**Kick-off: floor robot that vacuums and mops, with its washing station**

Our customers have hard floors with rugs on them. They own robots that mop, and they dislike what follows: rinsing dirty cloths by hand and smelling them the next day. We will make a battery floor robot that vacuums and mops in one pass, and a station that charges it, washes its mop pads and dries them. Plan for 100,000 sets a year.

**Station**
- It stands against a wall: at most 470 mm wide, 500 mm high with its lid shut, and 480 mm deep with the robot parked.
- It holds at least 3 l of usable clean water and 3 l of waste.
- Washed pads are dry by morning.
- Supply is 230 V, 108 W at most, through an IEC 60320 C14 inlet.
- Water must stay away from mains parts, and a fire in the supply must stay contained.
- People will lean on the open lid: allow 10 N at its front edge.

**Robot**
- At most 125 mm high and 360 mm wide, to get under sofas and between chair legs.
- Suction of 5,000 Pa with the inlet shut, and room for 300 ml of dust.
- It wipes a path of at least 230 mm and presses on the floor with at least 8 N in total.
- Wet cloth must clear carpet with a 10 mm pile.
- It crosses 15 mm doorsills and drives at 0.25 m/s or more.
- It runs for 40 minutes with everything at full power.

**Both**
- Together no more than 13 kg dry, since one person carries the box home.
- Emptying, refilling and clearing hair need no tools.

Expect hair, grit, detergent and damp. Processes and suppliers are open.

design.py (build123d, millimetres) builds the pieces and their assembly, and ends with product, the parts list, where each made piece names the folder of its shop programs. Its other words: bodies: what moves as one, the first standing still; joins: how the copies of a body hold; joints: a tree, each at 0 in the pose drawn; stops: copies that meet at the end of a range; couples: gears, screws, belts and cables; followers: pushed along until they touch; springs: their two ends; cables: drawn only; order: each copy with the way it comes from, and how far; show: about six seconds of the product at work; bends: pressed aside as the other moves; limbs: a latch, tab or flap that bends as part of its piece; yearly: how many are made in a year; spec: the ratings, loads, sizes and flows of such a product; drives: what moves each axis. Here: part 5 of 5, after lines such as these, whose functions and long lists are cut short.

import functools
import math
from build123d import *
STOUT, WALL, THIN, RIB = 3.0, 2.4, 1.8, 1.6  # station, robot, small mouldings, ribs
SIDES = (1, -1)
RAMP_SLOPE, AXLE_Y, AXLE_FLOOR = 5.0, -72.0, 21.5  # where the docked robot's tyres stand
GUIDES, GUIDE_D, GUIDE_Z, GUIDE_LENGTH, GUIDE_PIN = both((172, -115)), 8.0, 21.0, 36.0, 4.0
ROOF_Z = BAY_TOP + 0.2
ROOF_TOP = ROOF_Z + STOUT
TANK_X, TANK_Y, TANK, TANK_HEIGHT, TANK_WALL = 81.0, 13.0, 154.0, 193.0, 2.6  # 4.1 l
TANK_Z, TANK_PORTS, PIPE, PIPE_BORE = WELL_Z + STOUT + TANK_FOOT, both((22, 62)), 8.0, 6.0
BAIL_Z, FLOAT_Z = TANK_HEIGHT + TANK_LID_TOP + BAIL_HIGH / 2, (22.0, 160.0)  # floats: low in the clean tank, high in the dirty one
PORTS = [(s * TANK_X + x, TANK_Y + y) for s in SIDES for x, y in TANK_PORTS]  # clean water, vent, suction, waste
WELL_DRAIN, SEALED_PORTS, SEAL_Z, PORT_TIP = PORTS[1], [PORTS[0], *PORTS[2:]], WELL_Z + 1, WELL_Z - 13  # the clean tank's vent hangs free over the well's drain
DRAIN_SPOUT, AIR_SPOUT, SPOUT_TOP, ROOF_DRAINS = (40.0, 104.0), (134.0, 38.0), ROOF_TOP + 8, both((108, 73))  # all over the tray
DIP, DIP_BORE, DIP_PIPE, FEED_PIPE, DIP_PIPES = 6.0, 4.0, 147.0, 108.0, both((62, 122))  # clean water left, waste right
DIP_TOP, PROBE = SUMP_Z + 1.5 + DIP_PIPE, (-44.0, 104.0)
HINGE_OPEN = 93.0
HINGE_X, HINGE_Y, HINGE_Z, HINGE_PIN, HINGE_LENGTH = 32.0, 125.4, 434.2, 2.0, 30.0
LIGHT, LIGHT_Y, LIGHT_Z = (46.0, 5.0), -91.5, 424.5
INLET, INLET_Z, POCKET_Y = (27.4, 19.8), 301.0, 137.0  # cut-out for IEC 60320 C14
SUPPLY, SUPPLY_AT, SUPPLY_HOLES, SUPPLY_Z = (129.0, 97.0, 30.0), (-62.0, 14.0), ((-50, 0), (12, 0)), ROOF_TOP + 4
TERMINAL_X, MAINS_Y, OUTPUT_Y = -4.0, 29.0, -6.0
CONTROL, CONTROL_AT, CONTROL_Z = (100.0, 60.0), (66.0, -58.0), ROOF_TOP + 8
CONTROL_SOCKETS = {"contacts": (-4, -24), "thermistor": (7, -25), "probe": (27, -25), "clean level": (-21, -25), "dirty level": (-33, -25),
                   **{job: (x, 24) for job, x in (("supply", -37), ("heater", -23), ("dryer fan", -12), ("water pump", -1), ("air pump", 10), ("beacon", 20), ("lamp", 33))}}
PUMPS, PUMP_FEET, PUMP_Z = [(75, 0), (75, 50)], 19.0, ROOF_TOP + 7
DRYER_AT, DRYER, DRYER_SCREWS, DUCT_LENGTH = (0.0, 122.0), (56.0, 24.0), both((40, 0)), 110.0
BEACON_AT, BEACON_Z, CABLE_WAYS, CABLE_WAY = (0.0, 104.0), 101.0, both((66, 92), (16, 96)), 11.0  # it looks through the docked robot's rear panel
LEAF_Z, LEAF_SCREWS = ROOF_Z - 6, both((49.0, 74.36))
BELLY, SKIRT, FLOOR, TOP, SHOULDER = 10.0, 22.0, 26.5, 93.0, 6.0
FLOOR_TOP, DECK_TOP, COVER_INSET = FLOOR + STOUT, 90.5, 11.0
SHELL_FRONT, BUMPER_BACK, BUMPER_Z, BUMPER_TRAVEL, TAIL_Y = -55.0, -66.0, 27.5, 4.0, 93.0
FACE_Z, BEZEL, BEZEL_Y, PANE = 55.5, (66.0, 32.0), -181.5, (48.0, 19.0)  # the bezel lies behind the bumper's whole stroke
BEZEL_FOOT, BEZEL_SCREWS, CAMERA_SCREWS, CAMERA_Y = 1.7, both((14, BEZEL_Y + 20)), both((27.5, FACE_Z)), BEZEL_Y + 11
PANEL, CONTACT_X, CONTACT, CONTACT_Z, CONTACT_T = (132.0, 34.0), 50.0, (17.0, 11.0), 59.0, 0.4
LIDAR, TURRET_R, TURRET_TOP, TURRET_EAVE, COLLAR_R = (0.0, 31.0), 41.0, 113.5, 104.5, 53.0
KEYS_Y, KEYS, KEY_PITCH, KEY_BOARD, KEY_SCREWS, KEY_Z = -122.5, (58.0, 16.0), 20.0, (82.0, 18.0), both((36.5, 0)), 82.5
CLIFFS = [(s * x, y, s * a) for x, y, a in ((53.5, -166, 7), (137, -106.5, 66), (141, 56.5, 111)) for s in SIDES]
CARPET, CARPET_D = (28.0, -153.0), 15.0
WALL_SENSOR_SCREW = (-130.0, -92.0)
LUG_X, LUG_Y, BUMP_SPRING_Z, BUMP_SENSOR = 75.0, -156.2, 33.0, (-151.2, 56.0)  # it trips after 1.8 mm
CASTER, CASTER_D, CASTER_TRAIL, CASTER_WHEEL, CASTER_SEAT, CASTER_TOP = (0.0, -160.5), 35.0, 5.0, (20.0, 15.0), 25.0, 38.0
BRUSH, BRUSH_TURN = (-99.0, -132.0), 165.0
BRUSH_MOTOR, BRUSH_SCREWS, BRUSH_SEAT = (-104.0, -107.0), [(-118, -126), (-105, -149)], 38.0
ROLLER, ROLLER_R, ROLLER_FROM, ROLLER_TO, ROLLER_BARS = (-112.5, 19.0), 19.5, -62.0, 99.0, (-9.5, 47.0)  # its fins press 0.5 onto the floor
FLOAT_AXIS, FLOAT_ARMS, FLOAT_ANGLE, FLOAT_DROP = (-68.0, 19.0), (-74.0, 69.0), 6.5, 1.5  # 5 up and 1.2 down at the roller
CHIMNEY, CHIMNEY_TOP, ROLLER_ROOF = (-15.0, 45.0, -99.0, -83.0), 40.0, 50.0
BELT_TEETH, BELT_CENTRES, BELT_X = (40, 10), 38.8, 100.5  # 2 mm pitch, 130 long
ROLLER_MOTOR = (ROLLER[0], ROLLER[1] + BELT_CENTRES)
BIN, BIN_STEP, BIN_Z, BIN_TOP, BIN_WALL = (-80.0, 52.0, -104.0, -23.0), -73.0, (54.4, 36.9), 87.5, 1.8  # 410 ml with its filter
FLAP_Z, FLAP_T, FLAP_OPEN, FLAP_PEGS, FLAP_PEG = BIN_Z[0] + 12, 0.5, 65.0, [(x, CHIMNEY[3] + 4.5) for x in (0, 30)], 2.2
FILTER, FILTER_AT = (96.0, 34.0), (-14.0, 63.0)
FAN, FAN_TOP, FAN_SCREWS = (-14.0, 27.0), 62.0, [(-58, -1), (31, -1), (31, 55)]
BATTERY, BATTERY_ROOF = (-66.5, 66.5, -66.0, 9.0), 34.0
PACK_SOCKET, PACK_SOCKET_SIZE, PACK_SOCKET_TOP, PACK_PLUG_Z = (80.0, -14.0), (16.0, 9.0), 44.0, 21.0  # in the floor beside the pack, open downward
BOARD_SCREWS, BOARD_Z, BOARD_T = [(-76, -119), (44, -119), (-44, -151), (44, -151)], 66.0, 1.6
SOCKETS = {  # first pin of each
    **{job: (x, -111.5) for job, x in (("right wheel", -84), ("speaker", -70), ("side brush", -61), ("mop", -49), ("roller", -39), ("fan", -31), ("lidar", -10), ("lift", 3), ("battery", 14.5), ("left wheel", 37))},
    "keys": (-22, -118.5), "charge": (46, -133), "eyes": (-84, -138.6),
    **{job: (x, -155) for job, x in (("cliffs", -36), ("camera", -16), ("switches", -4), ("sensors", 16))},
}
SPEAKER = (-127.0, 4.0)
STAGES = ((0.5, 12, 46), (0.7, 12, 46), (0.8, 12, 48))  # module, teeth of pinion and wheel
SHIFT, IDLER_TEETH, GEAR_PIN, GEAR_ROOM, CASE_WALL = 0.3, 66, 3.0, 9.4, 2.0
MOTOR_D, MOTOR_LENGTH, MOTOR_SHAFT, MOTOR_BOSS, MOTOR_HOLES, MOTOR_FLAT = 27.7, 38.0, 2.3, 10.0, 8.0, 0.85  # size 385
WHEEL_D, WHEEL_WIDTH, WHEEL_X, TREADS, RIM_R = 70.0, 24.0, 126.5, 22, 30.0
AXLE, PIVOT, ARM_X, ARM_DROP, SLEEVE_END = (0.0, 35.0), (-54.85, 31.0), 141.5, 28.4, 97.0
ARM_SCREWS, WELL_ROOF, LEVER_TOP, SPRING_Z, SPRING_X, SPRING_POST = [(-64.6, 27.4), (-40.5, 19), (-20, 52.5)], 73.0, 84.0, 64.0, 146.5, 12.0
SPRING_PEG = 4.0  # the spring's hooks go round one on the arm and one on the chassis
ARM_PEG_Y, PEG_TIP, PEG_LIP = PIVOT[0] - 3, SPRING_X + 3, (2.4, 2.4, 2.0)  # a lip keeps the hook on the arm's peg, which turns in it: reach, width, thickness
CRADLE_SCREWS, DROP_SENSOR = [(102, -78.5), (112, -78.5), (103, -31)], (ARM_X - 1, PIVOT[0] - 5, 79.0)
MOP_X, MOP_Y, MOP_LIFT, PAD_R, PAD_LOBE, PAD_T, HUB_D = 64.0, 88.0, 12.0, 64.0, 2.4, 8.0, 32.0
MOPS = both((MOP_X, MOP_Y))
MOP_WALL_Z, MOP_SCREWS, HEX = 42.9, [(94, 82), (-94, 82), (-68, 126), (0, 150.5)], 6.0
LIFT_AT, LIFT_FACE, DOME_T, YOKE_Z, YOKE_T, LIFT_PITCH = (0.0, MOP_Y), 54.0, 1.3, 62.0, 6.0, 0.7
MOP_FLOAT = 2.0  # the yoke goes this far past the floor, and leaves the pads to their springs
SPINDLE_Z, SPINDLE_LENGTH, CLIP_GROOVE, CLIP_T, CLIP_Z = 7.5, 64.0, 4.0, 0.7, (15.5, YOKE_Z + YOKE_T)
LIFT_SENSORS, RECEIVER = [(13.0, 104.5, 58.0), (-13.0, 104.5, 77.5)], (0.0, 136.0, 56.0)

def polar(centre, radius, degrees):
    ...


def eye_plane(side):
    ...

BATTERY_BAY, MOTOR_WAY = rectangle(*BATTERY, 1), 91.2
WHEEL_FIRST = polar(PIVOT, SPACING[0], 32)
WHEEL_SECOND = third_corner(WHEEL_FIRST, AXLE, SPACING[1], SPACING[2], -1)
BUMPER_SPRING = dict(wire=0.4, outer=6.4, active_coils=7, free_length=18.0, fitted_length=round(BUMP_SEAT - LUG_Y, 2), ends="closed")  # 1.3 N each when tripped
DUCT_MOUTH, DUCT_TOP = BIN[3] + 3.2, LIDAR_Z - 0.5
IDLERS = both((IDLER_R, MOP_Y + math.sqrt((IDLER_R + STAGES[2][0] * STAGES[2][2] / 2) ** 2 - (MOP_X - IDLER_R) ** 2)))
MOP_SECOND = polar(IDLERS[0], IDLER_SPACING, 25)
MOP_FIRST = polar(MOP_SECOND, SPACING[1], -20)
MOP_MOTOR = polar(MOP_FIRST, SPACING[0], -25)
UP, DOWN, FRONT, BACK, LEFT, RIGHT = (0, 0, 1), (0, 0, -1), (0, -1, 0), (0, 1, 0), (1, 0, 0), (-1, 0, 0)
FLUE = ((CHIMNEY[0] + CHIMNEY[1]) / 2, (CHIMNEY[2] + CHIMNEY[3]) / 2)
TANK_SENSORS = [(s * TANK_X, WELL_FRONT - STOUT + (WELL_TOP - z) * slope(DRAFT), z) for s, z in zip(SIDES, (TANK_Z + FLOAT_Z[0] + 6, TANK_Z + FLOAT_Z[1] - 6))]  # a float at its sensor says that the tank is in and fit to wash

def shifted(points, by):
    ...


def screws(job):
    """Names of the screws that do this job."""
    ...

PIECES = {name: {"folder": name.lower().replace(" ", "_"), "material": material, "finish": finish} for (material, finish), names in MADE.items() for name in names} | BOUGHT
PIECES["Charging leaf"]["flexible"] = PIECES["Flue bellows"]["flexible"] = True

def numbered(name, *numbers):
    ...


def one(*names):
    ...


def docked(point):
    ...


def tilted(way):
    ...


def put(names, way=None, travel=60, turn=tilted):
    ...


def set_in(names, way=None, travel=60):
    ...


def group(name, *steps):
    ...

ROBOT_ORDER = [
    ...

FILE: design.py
    group("robot lid", put("Robot lid-1"), put(numbered("Keeper", 1, 2, 3, 4), DOWN, 10)), put("@robot lid", UP, 30),
]
STATION_ORDER = [
    set_in("Base-1"), set_in("Dock floor-1", UP), set_in(screws("base"), DOWN, 20), set_in(numbered("Foot strip", 1, 2, 3), DOWN, 5),
    set_in(numbered("Guide roller", 1, 2), UP), set_in(numbered("Guide pin", 1, 2), UP), set_in("Wash plate-1", UP),
    group("roof", set_in("Bay roof-1"), set_in(numbered("Charging leaf", 1, 2) + one("Beacon"), DOWN, 80), set_in(screws("leaves") + screws("beacon"), DOWN, 80),
          set_in(one("Power supply", "Control board", "Water pump", "Air pump"), UP, 90), set_in(screws("supply"), DOWN, 80), set_in(screws("control") + screws("pumps"), UP, 80),
          set_in("Supply cover-1", UP, 90), set_in(screws("supply cover"), UP, 80)),
    set_in("@roof", UP, 90), set_in(screws("roof"), UP, 90), set_in(one("Feed pipe", "Dip pipe", "Level probe", "Dryer duct"), UP, 210), set_in(screws("dryer") + screws("probe"), UP, 90), set_in("Heater-1", UP, 90),
    set_in("Back frame-1", UP, 120), set_in(screws("posts"), UP, 280), {"put": ["Dryer fan-1"], "path": [[0, 0, 14], [0, 50, 0]]}, set_in(screws("dryer fan"), BACK, 30), set_in("Bay frame-1", FRONT, 90), set_in("Front shell-1", FRONT, 170),
    group("well", set_in("Tank well-1"), set_in(numbered("Port seal", 1, 2, 3), UP, 220), set_in(numbered("Tank sensor", 1, 2), FRONT, 15), set_in("Rim-1", UP, 40), set_in("Insert-1", LEFT, 15), set_in("Insert-2", RIGHT, 15), set_in(screws("rim"), DOWN, 30),
          set_in("Light guide-1", UP, 15), set_in("Status lamp-1", DOWN, 15), set_in(numbered("Hinge block", 1, 2), UP, 20), set_in(screws("hinges"), DOWN, 20)),
    set_in("@well", UP, 240), set_in(screws("well"), UP, 220),
    *[step for k, fittings in enumerate(([set_in(one("Tank valve", "Vent valve"), UP, 220)], [set_in(numbered("Standpipe", 1, 2), UP, 220), set_in("Float valve-1", UP, 45)]), 1) for step in (
        group(f"tank lid {k}", set_in(f"Tank lid-{k}"), set_in(f"Tank gasket-{k}", DOWN, 25)),
        group(f"tank {k}", set_in(f"Tank-{k}"), *fittings, {"put": [f"Tank float-{k}"], "path": [[0, 5, 0], [0, 0, 200]]}, set_in(f"@tank lid {k}", UP, 35),
              set_in(f"Tank bail-{k}", UP, 20), set_in(f"Bail pin-{2 * k - 1}", BACK, 12), set_in(f"Bail pin-{2 * k}", FRONT, 12)), set_in(f"@tank {k}", UP, 230))],
    set_in("Station lid-1", UP, 30), *[{"put": [f"Hinge pin-{k}"], "path": [[s * (HINGE_LENGTH + 2), 0, 0], [0, 11.5, 0], [0, 0, 20]]} for k, s in enumerate(SIDES, 1)],  # pressed in with the lid open
    set_in(screws("front shell")[0], LEFT, 20), set_in(screws("front shell")[1], RIGHT, 20),
    group("back", set_in("Rear shell-1"), set_in("Mains inlet-1", BACK, 50)), set_in("@back", BACK, 170), set_in(screws("rear shell"), BACK, 45), set_in("Ramp-1", UP, 30),
]

BODIES = {
    "station": [], "station lid": [*one("Station lid"), *numbered("Hinge pin", 1, 2)], "left guide": ["Guide roller-1"], "right guide": ["Guide roller-2"],
    "clean bail": ["Tank bail-1"], "dirty bail": ["Tank bail-2"], "robot": [],
    "robot lid": [*one("Robot lid"), *numbered("Keeper", 1, 2, 3, 4)], "bumper": [*one("Bumper", "Bumper strip"), *numbered("Eye window", 1, 2), *numbered("Eye sensor", 1, 2), *screws("strip")],
    "caster fork": [*one("Caster fork", "Caster pin", "Caster washer"), *screws("caster")], "caster wheel": one("Caster wheel"),
    "side brush": [*one("Brush hub", "Brush motor shaft"), *numbered("Bristles", 1, 2, 3), "Magnet-7"],
    "roller tray": [*one("Roller tray", "Belt cover", "Roller guard", "Guard lip", "Roller motor", "Drive bearing", "Idle bearing", "Belt", "Flue bellows"), *screws("belt cover"), *screws("roller motor")],
    "roller": one("Roller tube", "Roller sleeve", "Drive cap", "Idle cap", "Roller pulley", "Drive bearing ring", "Idle bearing ring"), "roller rotor": one("Roller motor shaft", "Motor pulley"),
    "mop rotor": ["Mop motor shaft-1", "Motor pinion-3"], "mop first gear": ["First gear-3"], "mop second gear": ["Second gear-3"],
    "yoke": one("Lift yoke", "Lift nut"), "lift rotor": one("Lift motor screw"), "lidar head": one("Lidar head"), "impeller": one("Fan impeller"),
}
for k, side in enumerate(("left", "right"), 1):
    BODIES |= {
        f"{side} arm": [*one(f"{side.title()} gear case", f"{side.title()} gear cover"), f"Wheel motor-{k}", f"Wheel bush-{k}", *numbered("Gear pin", 2 * k - 1, 2 * k), *screws(f"{side} motor"), *screws(f"{side} gear cover")],
        f"{side} wheel": [f"Wheel gear-{k}", f"Wheel hub-{k}", f"Tyre-{k}", screws("hubs")[k - 1]],
        f"{side} second gear": [f"Second gear-{k}"], f"{side} first gear": [f"First gear-{k}"], f"{side} rotor": [f"Wheel motor shaft-{k}", f"Motor pinion-{k}"],
        f"{side} idler": [f"Idler gear-{k}"], f"{side} spindle gear": [f"Spindle gear-{k}"],
        f"{side} mop": [f"Mop spindle-{k}", f"Mop holder-{k}", f"Magnet-{k}", f"Mop pad-{k}", *numbered("Clip", 2 * k - 1, 2 * k)],
    }
    BODIES[f"{side} spindle gear"].append(f"Mop spring-{k}")


def named_in(steps):
    return [name for step in steps for name in (named_in(step["steps"]) if "group" in step else step["put"]) if name[0] != "@"]


BODIES["robot"] = [name for name in named_in(ROBOT_ORDER) if not any(name in names for names in BODIES.values())]


def hinge(name, on, moves, at, axis, **more):
    return {"name": name, "type": "hinge", "on": on, "moves": moves, "at": docked(at), "axis": tilted(axis), **more}


def slide(name, on, moves, at, axis, travel, start=0, **more):
    return hinge(name, on, moves, at, axis, range=[start, travel], **more) | {"type": "slide"}


def geared(follows, drive, wheel, pinion, ratio):
    return {"follows": follows, "drive": drive, "ratio": ratio, "between": [wheel, pinion]}


UNDOCK = 400.0  # until the whole robot stands on the floor
WAY_OUT = [0, -round(math.sqrt(1 - (AXLE_FLOOR / UNDOCK) ** 2), 5), -round(AXLE_FLOOR / UNDOCK, 5)]
OUTSIDE = {"mop lift": MOP_LIFT, "undock.slide": UNDOCK, "undock.turn": RAMP_SLOPE}
JOINTS = [
    {"name": "station lid", "type": "hinge", "on": "station", "moves": "station lid", "at": [0, HINGE_Y, HINGE_Z], "axis": [-1, 0, 0], "range": [0, HINGE_OPEN]},
    *[{"name": f"{side} guide", "type": "hinge", "on": "station", "moves": f"{side} guide", "at": [*p, GUIDE_Z], "axis": [0, 0, 1]} for side, p in zip(("left", "right"), GUIDES)],
    *[{"name": name, "type": "hinge", "on": "station", "moves": name, "at": [s * TANK_X, TANK_Y, TANK_Z + BAIL_Z], "axis": [0, -s, 0], "range": [0, 180], "after": {"station lid": HINGE_OPEN}, "holds_by": "hand"}
      for name, s in zip(("clean bail", "dirty bail"), SIDES)],
    {"name": "undock", "type": "turn-slide", "on": "station", "moves": "robot", "at": docked((0, *AXLE)), "axis": WAY_OUT, "about": [-1, 0, 0],
     "range": {"slide": [0, UNDOCK], "turn": [0, RAMP_SLOPE]}, "loose": True},  # its own wheels drive it down the ramp and over the floor
    slide("robot lid", "robot", "robot lid", (0, KEYS_Y, DECK_TOP), UP, 30, after=OUTSIDE, comes_out=True, holds_by="hand"),  # a hand lifts it off the four magnets that hold it shut
    slide("bumper", "robot", "bumper", (0, LUG_Y, BUMP_SPRING_Z), BACK, BUMPER_TRAVEL),
    hinge("caster swivel", "robot", "caster fork", (*CASTER, FLOOR), UP),
    hinge("caster wheel", "caster fork", "caster wheel", (0, CASTER[1] + CASTER_TRAIL, CASTER_WHEEL[0] / 2), LEFT),
    hinge("side brush", "robot", "side brush", (*BRUSH, 20), UP),
    hinge("roller float", "robot", "roller tray", (0, *FLOAT_AXIS), RIGHT, range=[-FLOAT_DROP, FLOAT_ANGLE], after=OUTSIDE, lifted=True, holds_by="load"),  # it rides on the floor
    hinge("roller", "roller tray", "roller", (0, *ROLLER), LEFT),  # it sweeps backward, over the lip and up the flue
    hinge("roller rotor", "roller tray", "roller rotor", (BELT_X, *ROLLER_MOTOR), LEFT),
    hinge("mop rotor", "robot", "mop rotor", (*MOP_MOTOR, MOP_WALL_Z), UP),
    hinge("mop first gear", "robot", "mop first gear", (*MOP_FIRST, MOP_WALL_Z), UP),
    hinge("mop second gear", "robot", "mop second gear", (*MOP_SECOND, MOP_WALL_Z), UP),
    slide("mop lift", "robot", "yoke", (*LIFT_AT, YOKE_Z), UP, MOP_LIFT, -MOP_FLOAT),
    hinge("lift rotor", "robot", "lift rotor", (*LIFT_AT, LIFT_FACE), UP),
    hinge("lidar", "robot", "lidar head", (*LIDAR, 83), UP),
    hinge("fan", "robot", "impeller", (*FAN, 48), UP),
]
RATIOS = [-wheel / pinion for _, pinion, wheel in STAGES]

COUPLES = [
    {"follows": "roller rotor", "drive": "roller", "between": one("Motor pulley", "Roller pulley"), "belt": "Belt-1"},
    {"follows": "lift rotor", "drive": "mop lift", "ratio": -360 / LIFT_PITCH, "between": one("Lift motor screw", "Lift nut")},
    geared("left idler", "left mop", "Idler gear-1", "Spindle gear-1", -STAGES[2][2] / IDLER_TEETH),
    geared("right idler", "left idler", "Idler gear-2", "Idler gear-1", -1),
    geared("right mop", "right idler", "Spindle gear-2", "Idler gear-2", -IDLER_TEETH / STAGES[2][2]),
    geared("mop second gear", "left idler", "Second gear-3", "Idler gear-1", -IDLER_TEETH / STAGES[2][1]),
    geared("mop first gear", "mop second gear", "First gear-3", "Second gear-3", RATIOS[1]),
    geared("mop rotor", "mop first gear", "Motor pinion-3", "First gear-3", RATIOS[0]),
]
DRIVES = [
    {"joint": "left mop", "by": one("Mop motor", "Mop motor shaft"), "rated": 0.42, "peak": 0.75, "speed": 1080},  # for both pads; the controller cuts off at the peak
    {"joint": "mop lift", "by": one("Lift motor", "Lift motor screw"), "rated": 34, "peak": 80, "speed": 8},  # its bridge is pulsed down to 12 V
    {"joint": "roller", "by": one("Roller motor", "Roller motor shaft"), "rated": 0.06, "peak": 0.12, "speed": 7800},
    {"joint": "side brush", "by": one("Brush motor", "Brush motor shaft"), "rated": 0.05, "peak": 0.12, "speed": 1200},
    {"joint": "lidar", "by": one("Lidar", "Lidar head"), "rated": 0.005, "peak": 0.015, "speed": 1800},
    {"joint": "fan", "by": one("Fan", "Fan impeller"), "rated": 0.012, "peak": 0.02, "speed": 186000},
]
STOPS = [
    {"joint": "station lid", "at": 0, "between": one("Station lid", "Rim")}, {"joint": "station lid", "at": HINGE_OPEN, "between": one("Station lid", "Hinge block")},
    *[{"joint": name, "at": at, "between": [f"Tank bail-{k}", f"Tank lid-{k}"]} for k, name in enumerate(("clean bail", "dirty bail"), 1) for at in (0, 180)],
    {"joint": "robot lid", "at": 0, "between": one("Robot lid", "Upper shell")},
    *[{"joint": "bumper", "at": at, "between": one("Bumper strip", "Chassis")} for at in (0, BUMPER_TRAVEL)],
    {"joint": "roller float", "at": -FLOAT_DROP, "between": one("Roller tray", "Bottom cover")}, {"joint": "roller float", "at": FLOAT_ANGLE, "between": one("Roller tray", "Chassis")},
]
FOLLOWERS, SPRINGS = [], []
JOINS = [
    *[[foot, "Base-1", "glue"] for foot in numbered("Foot strip", 1, 2, 3)], [*one("Ramp", "Base"), "rests"], [*one("Wash plate", "Dock floor"), "rests"],
    [*one("Light guide", "Rim"), "glue"], [*one("Status lamp", "Light guide"), "glue"], [*one("Mains inlet", "Rear shell"), "snap"],
    *[[valve, "Tank-1", "glue"] for valve in one("Tank valve", "Vent valve")], [*one("Float valve", "Standpipe"), "glue"], *[[pipe, "Bay roof-1", "glue"] for pipe in one("Feed pipe", "Dip pipe")],
    *[[seal, "Tank well-1", "press"] for seal in numbered("Port seal", 1, 2, 3)],
    [*one("Rear cover", "Upper shell"), "glue"], [*one("Rear panel", "Upper shell"), "glue"], [*one("Camera window", "Camera bezel"), "glue"], [*one("Speaker", "Chassis"), "glue"],
    *[[magnet, "Upper shell-1", "glue"] for magnet in numbered("Magnet", 3, 4, 5, 6)], *[[keeper, "Robot lid-1", "glue"] for keeper in numbered("Keeper", 1, 2, 3, 4)],
    *[[sensor, "Chassis-1", "snap"] for sensor in (*numbered("Cliff sensor", *range(1, 7)), *one("Carpet sensor", "Battery socket"))], [*one("Battery plug", "Battery socket"), "snap"],
    [*one("Caster pin", "Caster fork"), "press"], *[[tuft, "Brush hub-1", "glue"] for tuft in numbered("Bristles", 1, 2, 3)],
    ["Magnet-7", "Brush hub-1", "glue"], ["Magnet-7", "Brush motor shaft-1", "magnet"],
    [*one("Roller sleeve", "Roller tube"), "overmould"], [*one("Drive cap", "Roller tube"), "press"], [*one("Idle cap", "Roller tube"), "press"], [*one("Idle bearing ring", "Idle cap"), "press"],
    [*one("Drive bearing", "Roller tray"), "press"], [*one("Drive bearing ring", "Roller pulley"), "press"], [*one("Motor pulley", "Roller motor shaft"), "press"],
    [*one("Roller guard", "Roller tray"), "snap"], [*one("Guard lip", "Roller guard"), "glue"], [*one("Flue bellows", "Roller tray"), "glue"],
    [*one("Bin seal", "Chassis"), "glue"], [*one("Filter seal", "Fan duct"), "glue"], [*one("Filter", "Dust bin"), "press"],
    [*one("Bin lid", "Dust bin"), "snap"], [*one("Bin gasket", "Bin lid"), "glue"], [*one("Bin flap", "Dust bin"), "press"],
    [*one("Dust bin", "Chassis"), "rests"],  # its two catches also lie under the deck's edge
    ["Motor pinion-3", "Mop motor shaft-1", "press"], [*one("Lift nut", "Lift yoke"), "press"],
]
for k, (side, s) in enumerate(zip(("left", "right"), SIDES), 1):
    case, x = f"{side.title()} gear case-1", s * ARM_X
    JOINTS += [
        hinge(f"{side} arm", "robot", f"{side} arm", (s * 115, *PIVOT), RIGHT, range=[0, ARM_DROP], after=OUTSIDE, lifted=True),
        hinge(f"{side} wheel", f"{side} arm", f"{side} wheel", (x, *AXLE), LEFT),
        *[hinge(f"{side} {part}", f"{side} arm", f"{side} {part}", (x, *p), LEFT) for part, p in (("second gear", WHEEL_SECOND), ("first gear", WHEEL_FIRST), ("rotor", PIVOT))],
        hinge(f"{side} idler", "robot", f"{side} idler", (*IDLERS[k - 1], MOP_WALL_Z), UP),
        hinge(f"{side} mop", "robot", f"{side} spindle gear", (*MOPS[k - 1], MOP_WALL_Z), UP),
        slide(f"{side} spindle", f"{side} spindle gear", f"{side} mop", (*MOPS[k - 1], MOP_WALL_Z), UP, MOP_LIFT, -MOP_FLOAT),
    ]
    COUPLES += [geared(f"{side} second gear", f"{side} wheel", f"Second gear-{k}", f"Wheel gear-{k}", RATIOS[2]), geared(f"{side} first gear", f"{side} second gear", f"First gear-{k}", f"Second gear-{k}", RATIOS[1]),
                geared(f"{side} rotor", f"{side} first gear", f"Motor pinion-{k}", f"First gear-{k}", RATIOS[0])]
    DRIVES.append({"joint": f"{side} wheel", "by": [f"Wheel motor-{k}", f"Wheel motor shaft-{k}"], "rated": 0.35, "peak": 0.8, "speed": 490})
    STOPS += [{"joint": f"{side} arm", "at": at, "between": [case, "Chassis-1"]} for at in (0, ARM_DROP)]
    FOLLOWERS.append({"joint": f"{side} spindle", "between": [f"Clip-{2 * k}", "Lift yoke-1"], "toward": -1})
    SPRINGS += [
        {"copy": f"Wheel spring-{k}", "from": [f"{side} arm", docked((s * SPRING_X, ARM_PEG_Y - SPRING_PEG / 2, SPRING_Z))], "to": ["robot", docked((s * SPRING_X, SPRING_POST + SPRING_PEG / 2, SPRING_Z))]},
        {"copy": f"Bumper spring-{k}", "from": ["bumper", docked((s * LUG_X, LUG_Y, BUMP_SPRING_Z))], "to": ["robot", docked((s * LUG_X, LUG_Y + BUMPER_SPRING["fitted_length"], BUMP_SPRING_Z))]},
        {"copy": f"Mop spring-{k}", "from": [f"{side} mop", docked((*MOPS[k - 1], CLIP_Z[0] + CLIP_T))], "to": [f"{side} spindle gear", docked((*MOPS[k - 1], MOP_WALL_Z - 1.4))]},
    ]
    JOINS += [
        [f"Hinge pin-{k}", "Station lid-1", "press"], [f"Insert-{k}", "Rim-1", "press"], [f"Guide pin-{k}", "Dock floor-1", "press"], [f"Standpipe-{k}", "Tank-2", "glue"], [f"Tank lid-{k}", f"Tank-{k}", "snap"], [f"Tank-{k}", "Tank well-1", "rests"],
        *[[bail_pin, f"Tank-{k}", "press"] for bail_pin in numbered("Bail pin", 2 * k - 1, 2 * k)], [f"Tank float-{k}", f"Tank-{k}", "glue"], [f"Tank sensor-{k}", "Tank well-1", "glue"], [f"Tank gasket-{k}", f"Tank lid-{k}", "press"],
        [f"Spindle bush-{k}", "Mop cover-1", "press"], [f"Short bush-{k}", "Mop housing-1", "press"], [f"Eye sensor-{k}", f"Eye window-{k}", "glue"],
        [f"Eye window-{k}", "Bumper-1", "glue"], [f"Charging contact-{k}", "Rear panel-1", "glue"], [f"Wheel bush-{k}", case, "press"], [f"Tyre-{k}", f"Wheel hub-{k}", "press"],
        [f"Motor pinion-{k}", f"Wheel motor shaft-{k}", "press"], [f"Magnet-{k}", f"Mop holder-{k}", "glue"], [f"Magnet-{k}", f"Mop spindle-{k}", "magnet"],
        [f"Mop pad-{k}", f"Mop holder-{k}", "glue"],  # hook and loop, so that it peels off for the wash
    ]


def rolled(d):
    """How far a wheel turns on the way out."""
    return round(360 * UNDOCK / (math.pi * d))


def cable(d, points, body="station", last=None, finish="black rubber"):
    """Through points of one body; the last may lie on another."""
    points = [Vector(docked(p) if body == "robot" else p) for p in points]
    runs = [(b - a).normalized() for a, b in zip(points, points[1:])]
    ways = [runs[0], *[(a + b).normalized() for a, b in zip(runs[:-2], runs[1:])], runs[-1], runs[-1]]
    ways[1] = runs[0]
    bodies = [body] * (len(points) - 1) + [last or body]
    return {"d": d, "finish": finish, "through": [[b, [round(v, 2) for v in p], [round(v, 3) for v in w]] for b, p, w in zip(bodies, points, ways)]}


def lead(d, socket, *points, pin=1, last=None, finish="black rubber"):
    """From a socket of the main board."""
    x, y = SOCKETS[socket]
    return cable(d, [(x + 2 * pin - 1, y, BOARD_Z + z) for z in (BOARD_T, BOARD_T + 3)] + list(points), "robot", last, finish)


def wire(d, socket, *points, finish="black rubber"):
    """From a socket of the control board."""
    x, y = shifted([CONTROL_SOCKETS[socket]], CONTROL_AT)[0]
    return cable(d, [(x + 1.2, y, CONTROL_Z + z) for z in (BOARD_T, BOARD_T + 9)] + list(points), finish=finish)


def cores(bundle, count=2, side=LEFT):
    """Single leads, side by side along one way."""
    d, side, leads = max(round(bundle["d"] / count + 0.1, 1), 0.7), Vector(side), [[] for _ in range(count)]
    for body, point, way in bundle["through"]:
        side = (side - Vector(way) * side.dot(Vector(way))).normalized()
        for k, through in enumerate(leads):
            through.append([body, [round(v, 2) for v in Vector(point) + side * (d * (k - (count - 1) / 2))], way])
    return [{"d": d, "finish": finish, "through": through} for finish, through in zip((RED, "black rubber", GREY, GREY), leads)]


def left_lane(x, z):
    """Round the left corner of the bin's well."""
    return (x - 16, -118 - (x - 62) / 2, 79), (x, -92, z), (x, -55, z)


def right_lane(x, z):
    return (x + 13, -117, z), (x, -96, z), (x, -70, z)


def down_to(x, y, z):
    return (x, y, z + 9), (x, y, z)


def up_to(x, y, z):
    return (x, y, z - 6), (x, y, z)


def hose(*points):
    return cable(8, points, finish=HOSE)


HOSE, RED, GREY = "#d9dde0 rubber", "#b3261e rubber", "#8a8d91 rubber"
BARB_Z, BARB_X = PUMP_Z + 16, PUMPS[0][0] + 42
# Station. Mains, 100 to 240 V 1.5 A: inlet to the fused supply under its cover, with earth to its case.
#   24 V 4.5 A to the control board (5 A fuse), whose low-side switches feed the heater (1.7 A, behind its thermostat and thermal fuse),
#   the dryer fan (0.13 A), the water pump (0.2 A) and the air pump (0.33 A); its 5 V rail feeds beacon and lamp, its 3.3 V rail controller, thermistor, the two tank sensors,
#   which bar a wash, and the level probe, which stops the water pump when the tray is full. The leaves carry a probing 5 mA; when a resistor in the robot loads them,
#   even with its pack flat, a high-side switch gives them 24 V, 1.2 A (2 A fuse). Homing and the calls for washing and drying go by infrared.
# Robot. Pack, 14.4 V with protection and thermistor, through its plug in the floor to the main board (8 A fuse; 6.4 A with every motor at its rating). The board's charger
#   (16.7 V, 1.2 A, ends at a tenth, watches the thermistor) feeds it from the contacts, which also wake the low rails. Behind the fuse a switch cuts off all else; the power key closes it, and the controller holds it:
#   H-bridges limited to 1.4 A for the left wheel, the right wheel and the mop lift; low-side switches with shunts for roller (1 A), mops (1.1 A) and side brush (0.15 A);
#   the fan (2.5 A, 4.2 at its peak, on doubled pins for 6 A) has its own driver, with speed and tacho lines. 5 V 2 A: lidar, camera, speaker. 3.3 V 0.5 A: controller, gyroscope, keys, wheel encoders,
#   six cliff sensors, six slot sensors (bumper, wheel drop, mop lift), wall sensor, carpet sensor, two eye sensors, docking receiver and the contacts' voltage, each on an input of the controller.
#   There are no brakes and no stop button: a key, a stall (seen at a shunt or an encoder) or being picked up (both wheels down and no floor under the cliff sensors) opens all bridges and switches.
CABLES = [
    *cores(lead(4.8, "battery", (33, -112, 79), (50, -114, 78), (61, -92, 73), (63, -55, 66), (73, -27, 60), *down_to(*PACK_SOCKET, PACK_SOCKET_TOP), pin=4), 3),
    *cores(cable(4.8, [(PACK_SOCKET[0] + x, PACK_SOCKET[1], z) for x, z in ((0, PACK_PLUG_Z), (0, PACK_PLUG_Z - 2), (-4, 15.5), (-8.5, 19), (-11.5, 22), (BATTERY[1] - PACK_SOCKET[0], 22))], "robot"), 3, BACK),
    lead(2.6, "left wheel", (47, -113, 79), (66, -112, 84), (88, -88, 80), (MOTOR_WAY, PIVOT[0] - 3, 62), *down_to(MOTOR_WAY, PIVOT[0], PIVOT[1] + 11.5), pin=2, last="left arm"),
    lead(2.6, "right wheel", (-86, -109, 78), (-92, -92, 79), (-MOTOR_WAY, PIVOT[0] - 4, 64), *down_to(-MOTOR_WAY, PIVOT[0], PIVOT[1] + 11.5), pin=2, last="right arm"),
    *cores(lead(2.2, "roller", (-32, -117, 77), (10, -124, 76), (44, -129, 78), (55, -126, 70), (57, -122, 62), (BELT_X - MOTOR_LENGTH, -121, 58), last="roller tray")),
    *cores(lead(2.2, "mop", (-43, -115, 76), (-20, -120, 78), (10, -121, 78), *left_lane(78, 83), (78, 26, 81), (81, 70, 82), (MOP_MOTOR[0] - 3, MOP_MOTOR[1] - 16, 85), (MOP_MOTOR[0] - 1, MOP_MOTOR[1] - 4.4, 84.5))),
    *cores(lead(1.6, "lift", (10, -114, 78), *left_lane(74, 83), (75, 10, 68), (72, 60, 62), (34, 70, 58), (6, 73, 56), *down_to(0, MOP_Y - 14, MOP_WALL_Z - 1), (0, MOP_Y - 10, 37), (0, MOP_Y - 5, 36))),
    *cores(lead(1.8, "side brush", (-66, -115, 77), (-92, -115, 78), *down_to(BRUSH_MOTOR[0] + 6, BRUSH_MOTOR[1], 64))),
    lead(2.8, "fan", (-19, -113, 78), (20, -117, 77.5), *left_lane(66, 79), (60, -14, 62), (44, 10, 52), (30, 20, 52), (FAN[0] + 34.6, FAN[1] - 5, 52), pin=3),
    *cores(lead(2.6, "lidar", (-2, -114, 78), (20, -116, 79), *left_lane(70, 80), (62, -14, 80), (40, -6, 79), polar(LIDAR, 42, -45) + (79,), polar(LIDAR, 34, -45) + (79,), pin=2), 4),
    lead(0.4, "camera", (-13, -159, 77), (-13, -163.5, 72), (-13, -164.5, 62), (-13, CAMERA_Y + 1.6, 58), pin=2, finish="#d8a13a plastic"),
    lead(1.8, "keys", (-11, -120, 77), (5, -122, 74.5), *up_to(KEY_PITCH / 2, KEYS_Y, KEY_Z)[1:], pin=3, finish=GREY),
    *cores(lead(1.4, "speaker", (-74, -113, 78), *right_lane(-89, 82), (-100, -24, 83), (SPEAKER[0] + 15, SPEAKER[1] - 11, 83.5), (SPEAKER[0] + 11, SPEAKER[1] - 7, WELL_ROOF + WALL + 5))),
    *[lead(1.6, "charge", (53, -132, 78), *left_lane(82 + s, 84), (74, 26, 82), (48, 72, 82), *run, (s * 47, 141, 83), (s * 48.4, 149.4, 76), (s * 48.6, 151, CONTACT_Z + CONTACT[1] / 2), finish=colour)
      for s, run, colour in ((1, [(42, 112, 83)], RED), (-1, [(24, 116, 84), (-28, 125, 84.5)], "black rubber"))],
    lead(1.4, "cliffs", (-41, -160, 77), (-52, -166, 66), *down_to(*CLIFFS[1][:2], 32), pin=1, finish=GREY),
    lead(1.4, "cliffs", (-16, -162, 80), (40, -165, 77), (52, -166, 62), *down_to(*CLIFFS[0][:2], 32), pin=7, finish=GREY),
    lead(1.4, "cliffs", (-40, -161, 79), (-72, -163, 77), (-116, -138, 66), *down_to(*CLIFFS[3][:2], 32), pin=2, finish=GREY),
    lead(1.4, "cliffs", (-19, -157, 77), (20, -162, 80), (72, -163, 79), (120, -138, 66), *down_to(*CLIFFS[2][:2], 32), pin=6, finish=GREY),
    lead(1.4, "cliffs", (-38, -146, 78), *right_lane(-97, 80), (-86, 0, 62), (-100, 50, 52), (-130, 55, 47), *down_to(*CLIFFS[5][:2], 32), pin=3, finish=GREY),
    lead(1.4, "cliffs", (-18, -146, 78), *left_lane(86, 83), (86, 0, 62), (100, 50, 52), (130, 55, 47), *down_to(*CLIFFS[4][:2], 32), pin=5, finish=GREY),
    *[core for s in SIDES for core in cores(lead(1.4, "switches", (s * 14, -151, 77), (s * 52, -140, 76), (s * (LUG_X - 3), BUMP_SENSOR[0] + 7, 73), (s * LUG_X, BUMP_SENSOR[0] + 2.5, BUMP_SENSOR[1] + 8), (s * LUG_X, BUMP_SENSOR[0] + 2.5, BUMP_SENSOR[1] + 5), pin=4 + s), 3)],
    *[core for s in SIDES for core in cores(lead(1.4, "switches", (s * 14, -146, 79), (s * 70, -134, 82), (s * 120, -84, 83), (s * (DROP_SENSOR[0] - 12), DROP_SENSOR[1] - 4, 81.5), (s * (DROP_SENSOR[0] - 5.5), DROP_SENSOR[1] - 3, 81.5), pin=4 + 2 * s), 3)],
    *[core for k, ((x, y, z), run) in enumerate(zip(LIFT_SENSORS, ([(-34, 82, 84), (-28, 100, 83), (-22, 106, 66)], [(-38, 90, 84)])))
      for core in cores(lead(1.4, "switches", (-8, -144, 80), *right_lane(-101 + k * 2, 83), (-80, 26, 80), (-68, 62, 82), (-44, 74, 83), *run, (x - 11, y + 3, z + 2.5), (x - 5.5, y + 3, z + 2.5), pin=1 + k), 3)],
    lead(1.6, "sensors", (20, -161, 76), (25, -166, 64), (27, -160, 48), (*CARPET, 38), (*CARPET, 33.5), pin=3, finish=GREY),
    lead(1.6, "sensors", (10, -148, 80), (-70, -138, 82), (-122, -104, 72), (-135, -93, 61), (-141, WALL_SENSOR_SCREW[1], 60), pin=2, finish=GREY),
    lead(1.6, "sensors", (30, -146, 78), *left_lane(90, 83), (84, 26, 80), (44, 70, 80), (30, 100, 82), (24, 114, 68), (21, 130, 61), *[(x, RECEIVER[1] + 7.5, RECEIVER[2] + 4.5) for x in (14, 9)], pin=5, finish=GREY),
    *[core for s, run in ((1, [(-70, -150, 80), (-40, -166, 82), (40, -168, 82)]), (-1, [(-82, -147, 78)]))
      for core in cores(lead(1.4, "eyes", *run, (s * 72, -164, 81), *down_to(*tuple(eye_plane(s).offset(-5).origin)[:2], FACE_Z + 13), pin=3 + s, last="bumper"), 3)],
    cable(5, [(-7, POCKET_Y - 22, INLET_Z - 2), (-8, 113, INLET_Z - 4), (-11, 112, 287), (-20, 113, 270), (-41, 114, 248), (-45, 114, 216), (-40, 104, 195), (-20, 86, 188), (TERMINAL_X, 70, 186), (TERMINAL_X, 50, 186),
              *down_to(TERMINAL_X, MAINS_Y, SUPPLY_Z + 16)], finish="#e9e9e9 rubber"),
    *cores(wire(3.4, "supply", (23, -26, 180), (13, -15, 181), (2, -12, 180), *down_to(TERMINAL_X, OUTPUT_Y, SUPPLY_Z + 16))),
    *cores(wire(2.6, "heater", (36, -14, 186), (22, 54, 193), (14, 82, 192), (-12, 98, 174), (-43, 110, 163), (-38, 121, 160), (DRYER_AT[0] - DRYER[0] / 2 + 0.6, DRYER_AT[1], 160))),
    *cores(wire(1.4, "thermistor", (62, -70, 186), (30, -10, 190), (18, 54, 196), (11, 80, 195), (-14, 97, 177), (-43, 110, 167), (-38, 121, 163.6), (DRYER_AT[0] - DRYER[0] / 2 + 0.6, DRYER_AT[1], 163.6))),
    *cores(wire(1.8, "dryer fan", (46, -14, 188), (28, 60, 196), (21, 90, 192), (20, 104, 190), (20, DRYER_AT[1] - DRYER[1] / 2 + 0.3, 190))),
    *cores(wire(1.8, "water pump", (60, -26, 178), (42, -14, 174), (38, -4, BARB_Z), (PUMPS[0][0] - 34, 0, BARB_Z), (PUMPS[0][0] - 30, 0, BARB_Z))),
    *cores(wire(1.8, "air pump", (66, -24, 188), (36, 10, 186), (35, 44, BARB_Z + 2), (PUMPS[1][0] - 34, 50, BARB_Z), (PUMPS[1][0] - 30, 50, BARB_Z))),
    *cores(wire(2.4, "beacon", (76, -24, 196), (30, 30, 196), (19, 74, 193), (16, 93, 172), *down_to(*CABLE_WAYS[2], ROOF_Z - 3), (16, 96.5, BEACON_Z + 6), (12, 96.5, BEACON_Z - 4.5), (9, 96.5, BEACON_Z - 4.5)), 4),
    *cores(wire(1.4, "probe", (78, -70, 190), (28, -10, 194), (15, 54, 199), (8, 80, 198), (-12, 94, 179), (-34, 101, 170), *down_to(*PROBE, ROOF_TOP + 6))),
    *[core for job, (x, y, z), run in zip(("clean level", "dirty level"), TANK_SENSORS, ([(56, -82, 190)], [(20, -84, 190), (-50, -82, 245)]))
      for core in cores(wire(1.4, job, *run, (x * 0.96, y - 5, z - 32), *up_to(x, y - 2, z - 7)), 3)],
    *cores(wire(1.6, "lamp", (92, -52, 190), (50, -84, 212), (8, -86, 300), (0, -88, 400), *up_to(0, LIGHT_Y, LIGHT_Z - 1.2))),
    *[wire(1.8, "contacts", (52, -74, 184), (24 + 2 * s, -20, 182), (22 + 2 * s, 50, 168), *run, *down_to(s * 66, 92, ROOF_Z - 2), (s * 60, 86, LEAF_Z + 0.5), (s * 52.5, 80.4, LEAF_Z), finish=colour)
      for s, run, colour in ((1, [(34, 76, 164), (56, 88, 163)], RED), (-1, [(14, 78, 165), (-10, 88, 164), (-54, 90, 164)], "black rubber"))],
    # Water: clean tank, pump, feed pipe. Waste: dip pipe to the dirty tank, which the air pump keeps under suction. The well's drain and the air pump's exhaust go to the tray.
    # Each hose end has a cable tie
    hose((*PORTS[0], PORT_TIP), (*PORTS[0], PORT_TIP - 1), (106, 79, 182), (125, 90, 170), (150, 86, 166), (156, 58, 166), (154, 28, 168), (140, 9, BARB_Z), (BARB_X + 4, 6, BARB_Z), (BARB_X, 6, BARB_Z)),
    hose((BARB_X, -6, BARB_Z), (BARB_X + 16, -6, BARB_Z), (161, 14, 182), (165, 56, 190), (151, 89, 192), (110, 101, 192), (70, 119, 183), (*DIP_PIPES[0], DIP_TOP + 4), (*DIP_PIPES[0], DIP_TOP)),
    hose((*DIP_PIPES[1], DIP_TOP), (*DIP_PIPES[1], DIP_TOP + 1), (-67, 116, 173), (-98, 81, 184), (*PORTS[3], PORT_TIP - 1), (*PORTS[3], PORT_TIP)),
    hose((*PORTS[2], PORT_TIP), (*PORTS[2], PORT_TIP - 1), (-51, 75, 180), (-26, 76, 173), (28, 72, 182), (84, 56, 203), *[(x, 56, z) for x, z in (polar((BARB_X + 4, BARB_Z + 18), 18, a) for a in range(90, -91, -45))], (BARB_X, 56, BARB_Z)),
    hose((*WELL_DRAIN, PORT_TIP), (*WELL_DRAIN, PORT_TIP - 1), (55, 81, 183), (44, 98, 173), (*DRAIN_SPOUT, SPOUT_TOP + 3), (*DRAIN_SPOUT, SPOUT_TOP)),
    hose((BARB_X, 44, BARB_Z), (BARB_X + 3, 44, BARB_Z), (130, 41, 167), (*AIR_SPOUT, SPOUT_TOP + 2), (*AIR_SPOUT, SPOUT_TOP)),
]

product = {
    "name": "Robot vacuum and mop with washing station",
    "yearly": 100000,
    "pieces": PIECES, "bodies": BODIES, "joins": JOINS, "joints": JOINTS, "stops": STOPS, "couples": COUPLES, "followers": FOLLOWERS, "springs": SPRINGS, "drives": DRIVES, "cables": CABLES,
    "bends": [[tuft, "Guard lip-1"] for tuft in numbered("Bristles", 1, 2, 3)] + [one("Flue bellows", other) for other in ("Chassis", "Bin seal")],  # the tufts brush the roller's fins too
    "limbs": [{"name": "bin flap", "of": "Bin flap-1", "box": [[CHIMNEY[0] - 1, CHIMNEY[2] - 1, -1], [CHIMNEY[1] + 1, CHIMNEY[3] + 1, 1]], "at": docked((0, CHIMNEY[3] + 1, FLAP_Z + FLAP_T)), "axis": tilted(RIGHT), "range": [0, FLAP_OPEN]}],
    "order": [*STATION_ORDER, group("robot", *ROBOT_ORDER), put("@robot", FRONT, 360)],
    "show": [
        {"move": {"left mop": 360, "lidar": 180}, "seconds": 0.8, "steady": True},
        {"move": {"mop lift": MOP_LIFT, "lidar": 360}, "seconds": 0.7},
        # The lifted pads brush the ramp while the tyres are at its foot; they are kept turning, so that their friction acts sideways and not against the wheels.
        {"move": {"undock.slide": UNDOCK, "undock.turn": RAMP_SLOPE, "left wheel": rolled(WHEEL_D), "right wheel": rolled(WHEEL_D), "caster wheel": rolled(CASTER_WHEEL[0]), "left mop": 1080, "lidar": 900}, "seconds": 2.2},
        {"move": {"mop lift": 0, "lidar": 1080}, "seconds": 0.6},  # the yoke goes on to its lower end once the pads lie on the floor
        {"move": {"left mop": 1800, "side brush": 1080, "roller": 1440, "fan": 1440, "lidar": 1620, "station lid": HINGE_OPEN}, "seconds": 2, "steady": True},
    ],
    "spec": {
        "grams": 11800, "size": [422, None, 443], "volts": 230, "watts": 108, "hot": {"Heater-1": 60},
        "flows": [  # from the roller up the flue to the filter, and from behind the filter through the fan
            {"of": "air", "in": docked((*FLUE, CHIMNEY_TOP - 4)), "out": docked((FILTER_AT[0], BIN[3] - 14, FILTER_AT[1])), "open": {"bin flap": FLAP_OPEN}, "bore": 12},
            {"of": "air", "in": docked((FILTER_AT[0], DUCT_MOUTH + 1, FAN_TOP + 4)), "out": docked((FAN[0] - 34, FAN[1] + 16, FAN_TOP - 9)), "bore": 4},
        ],
    },
}
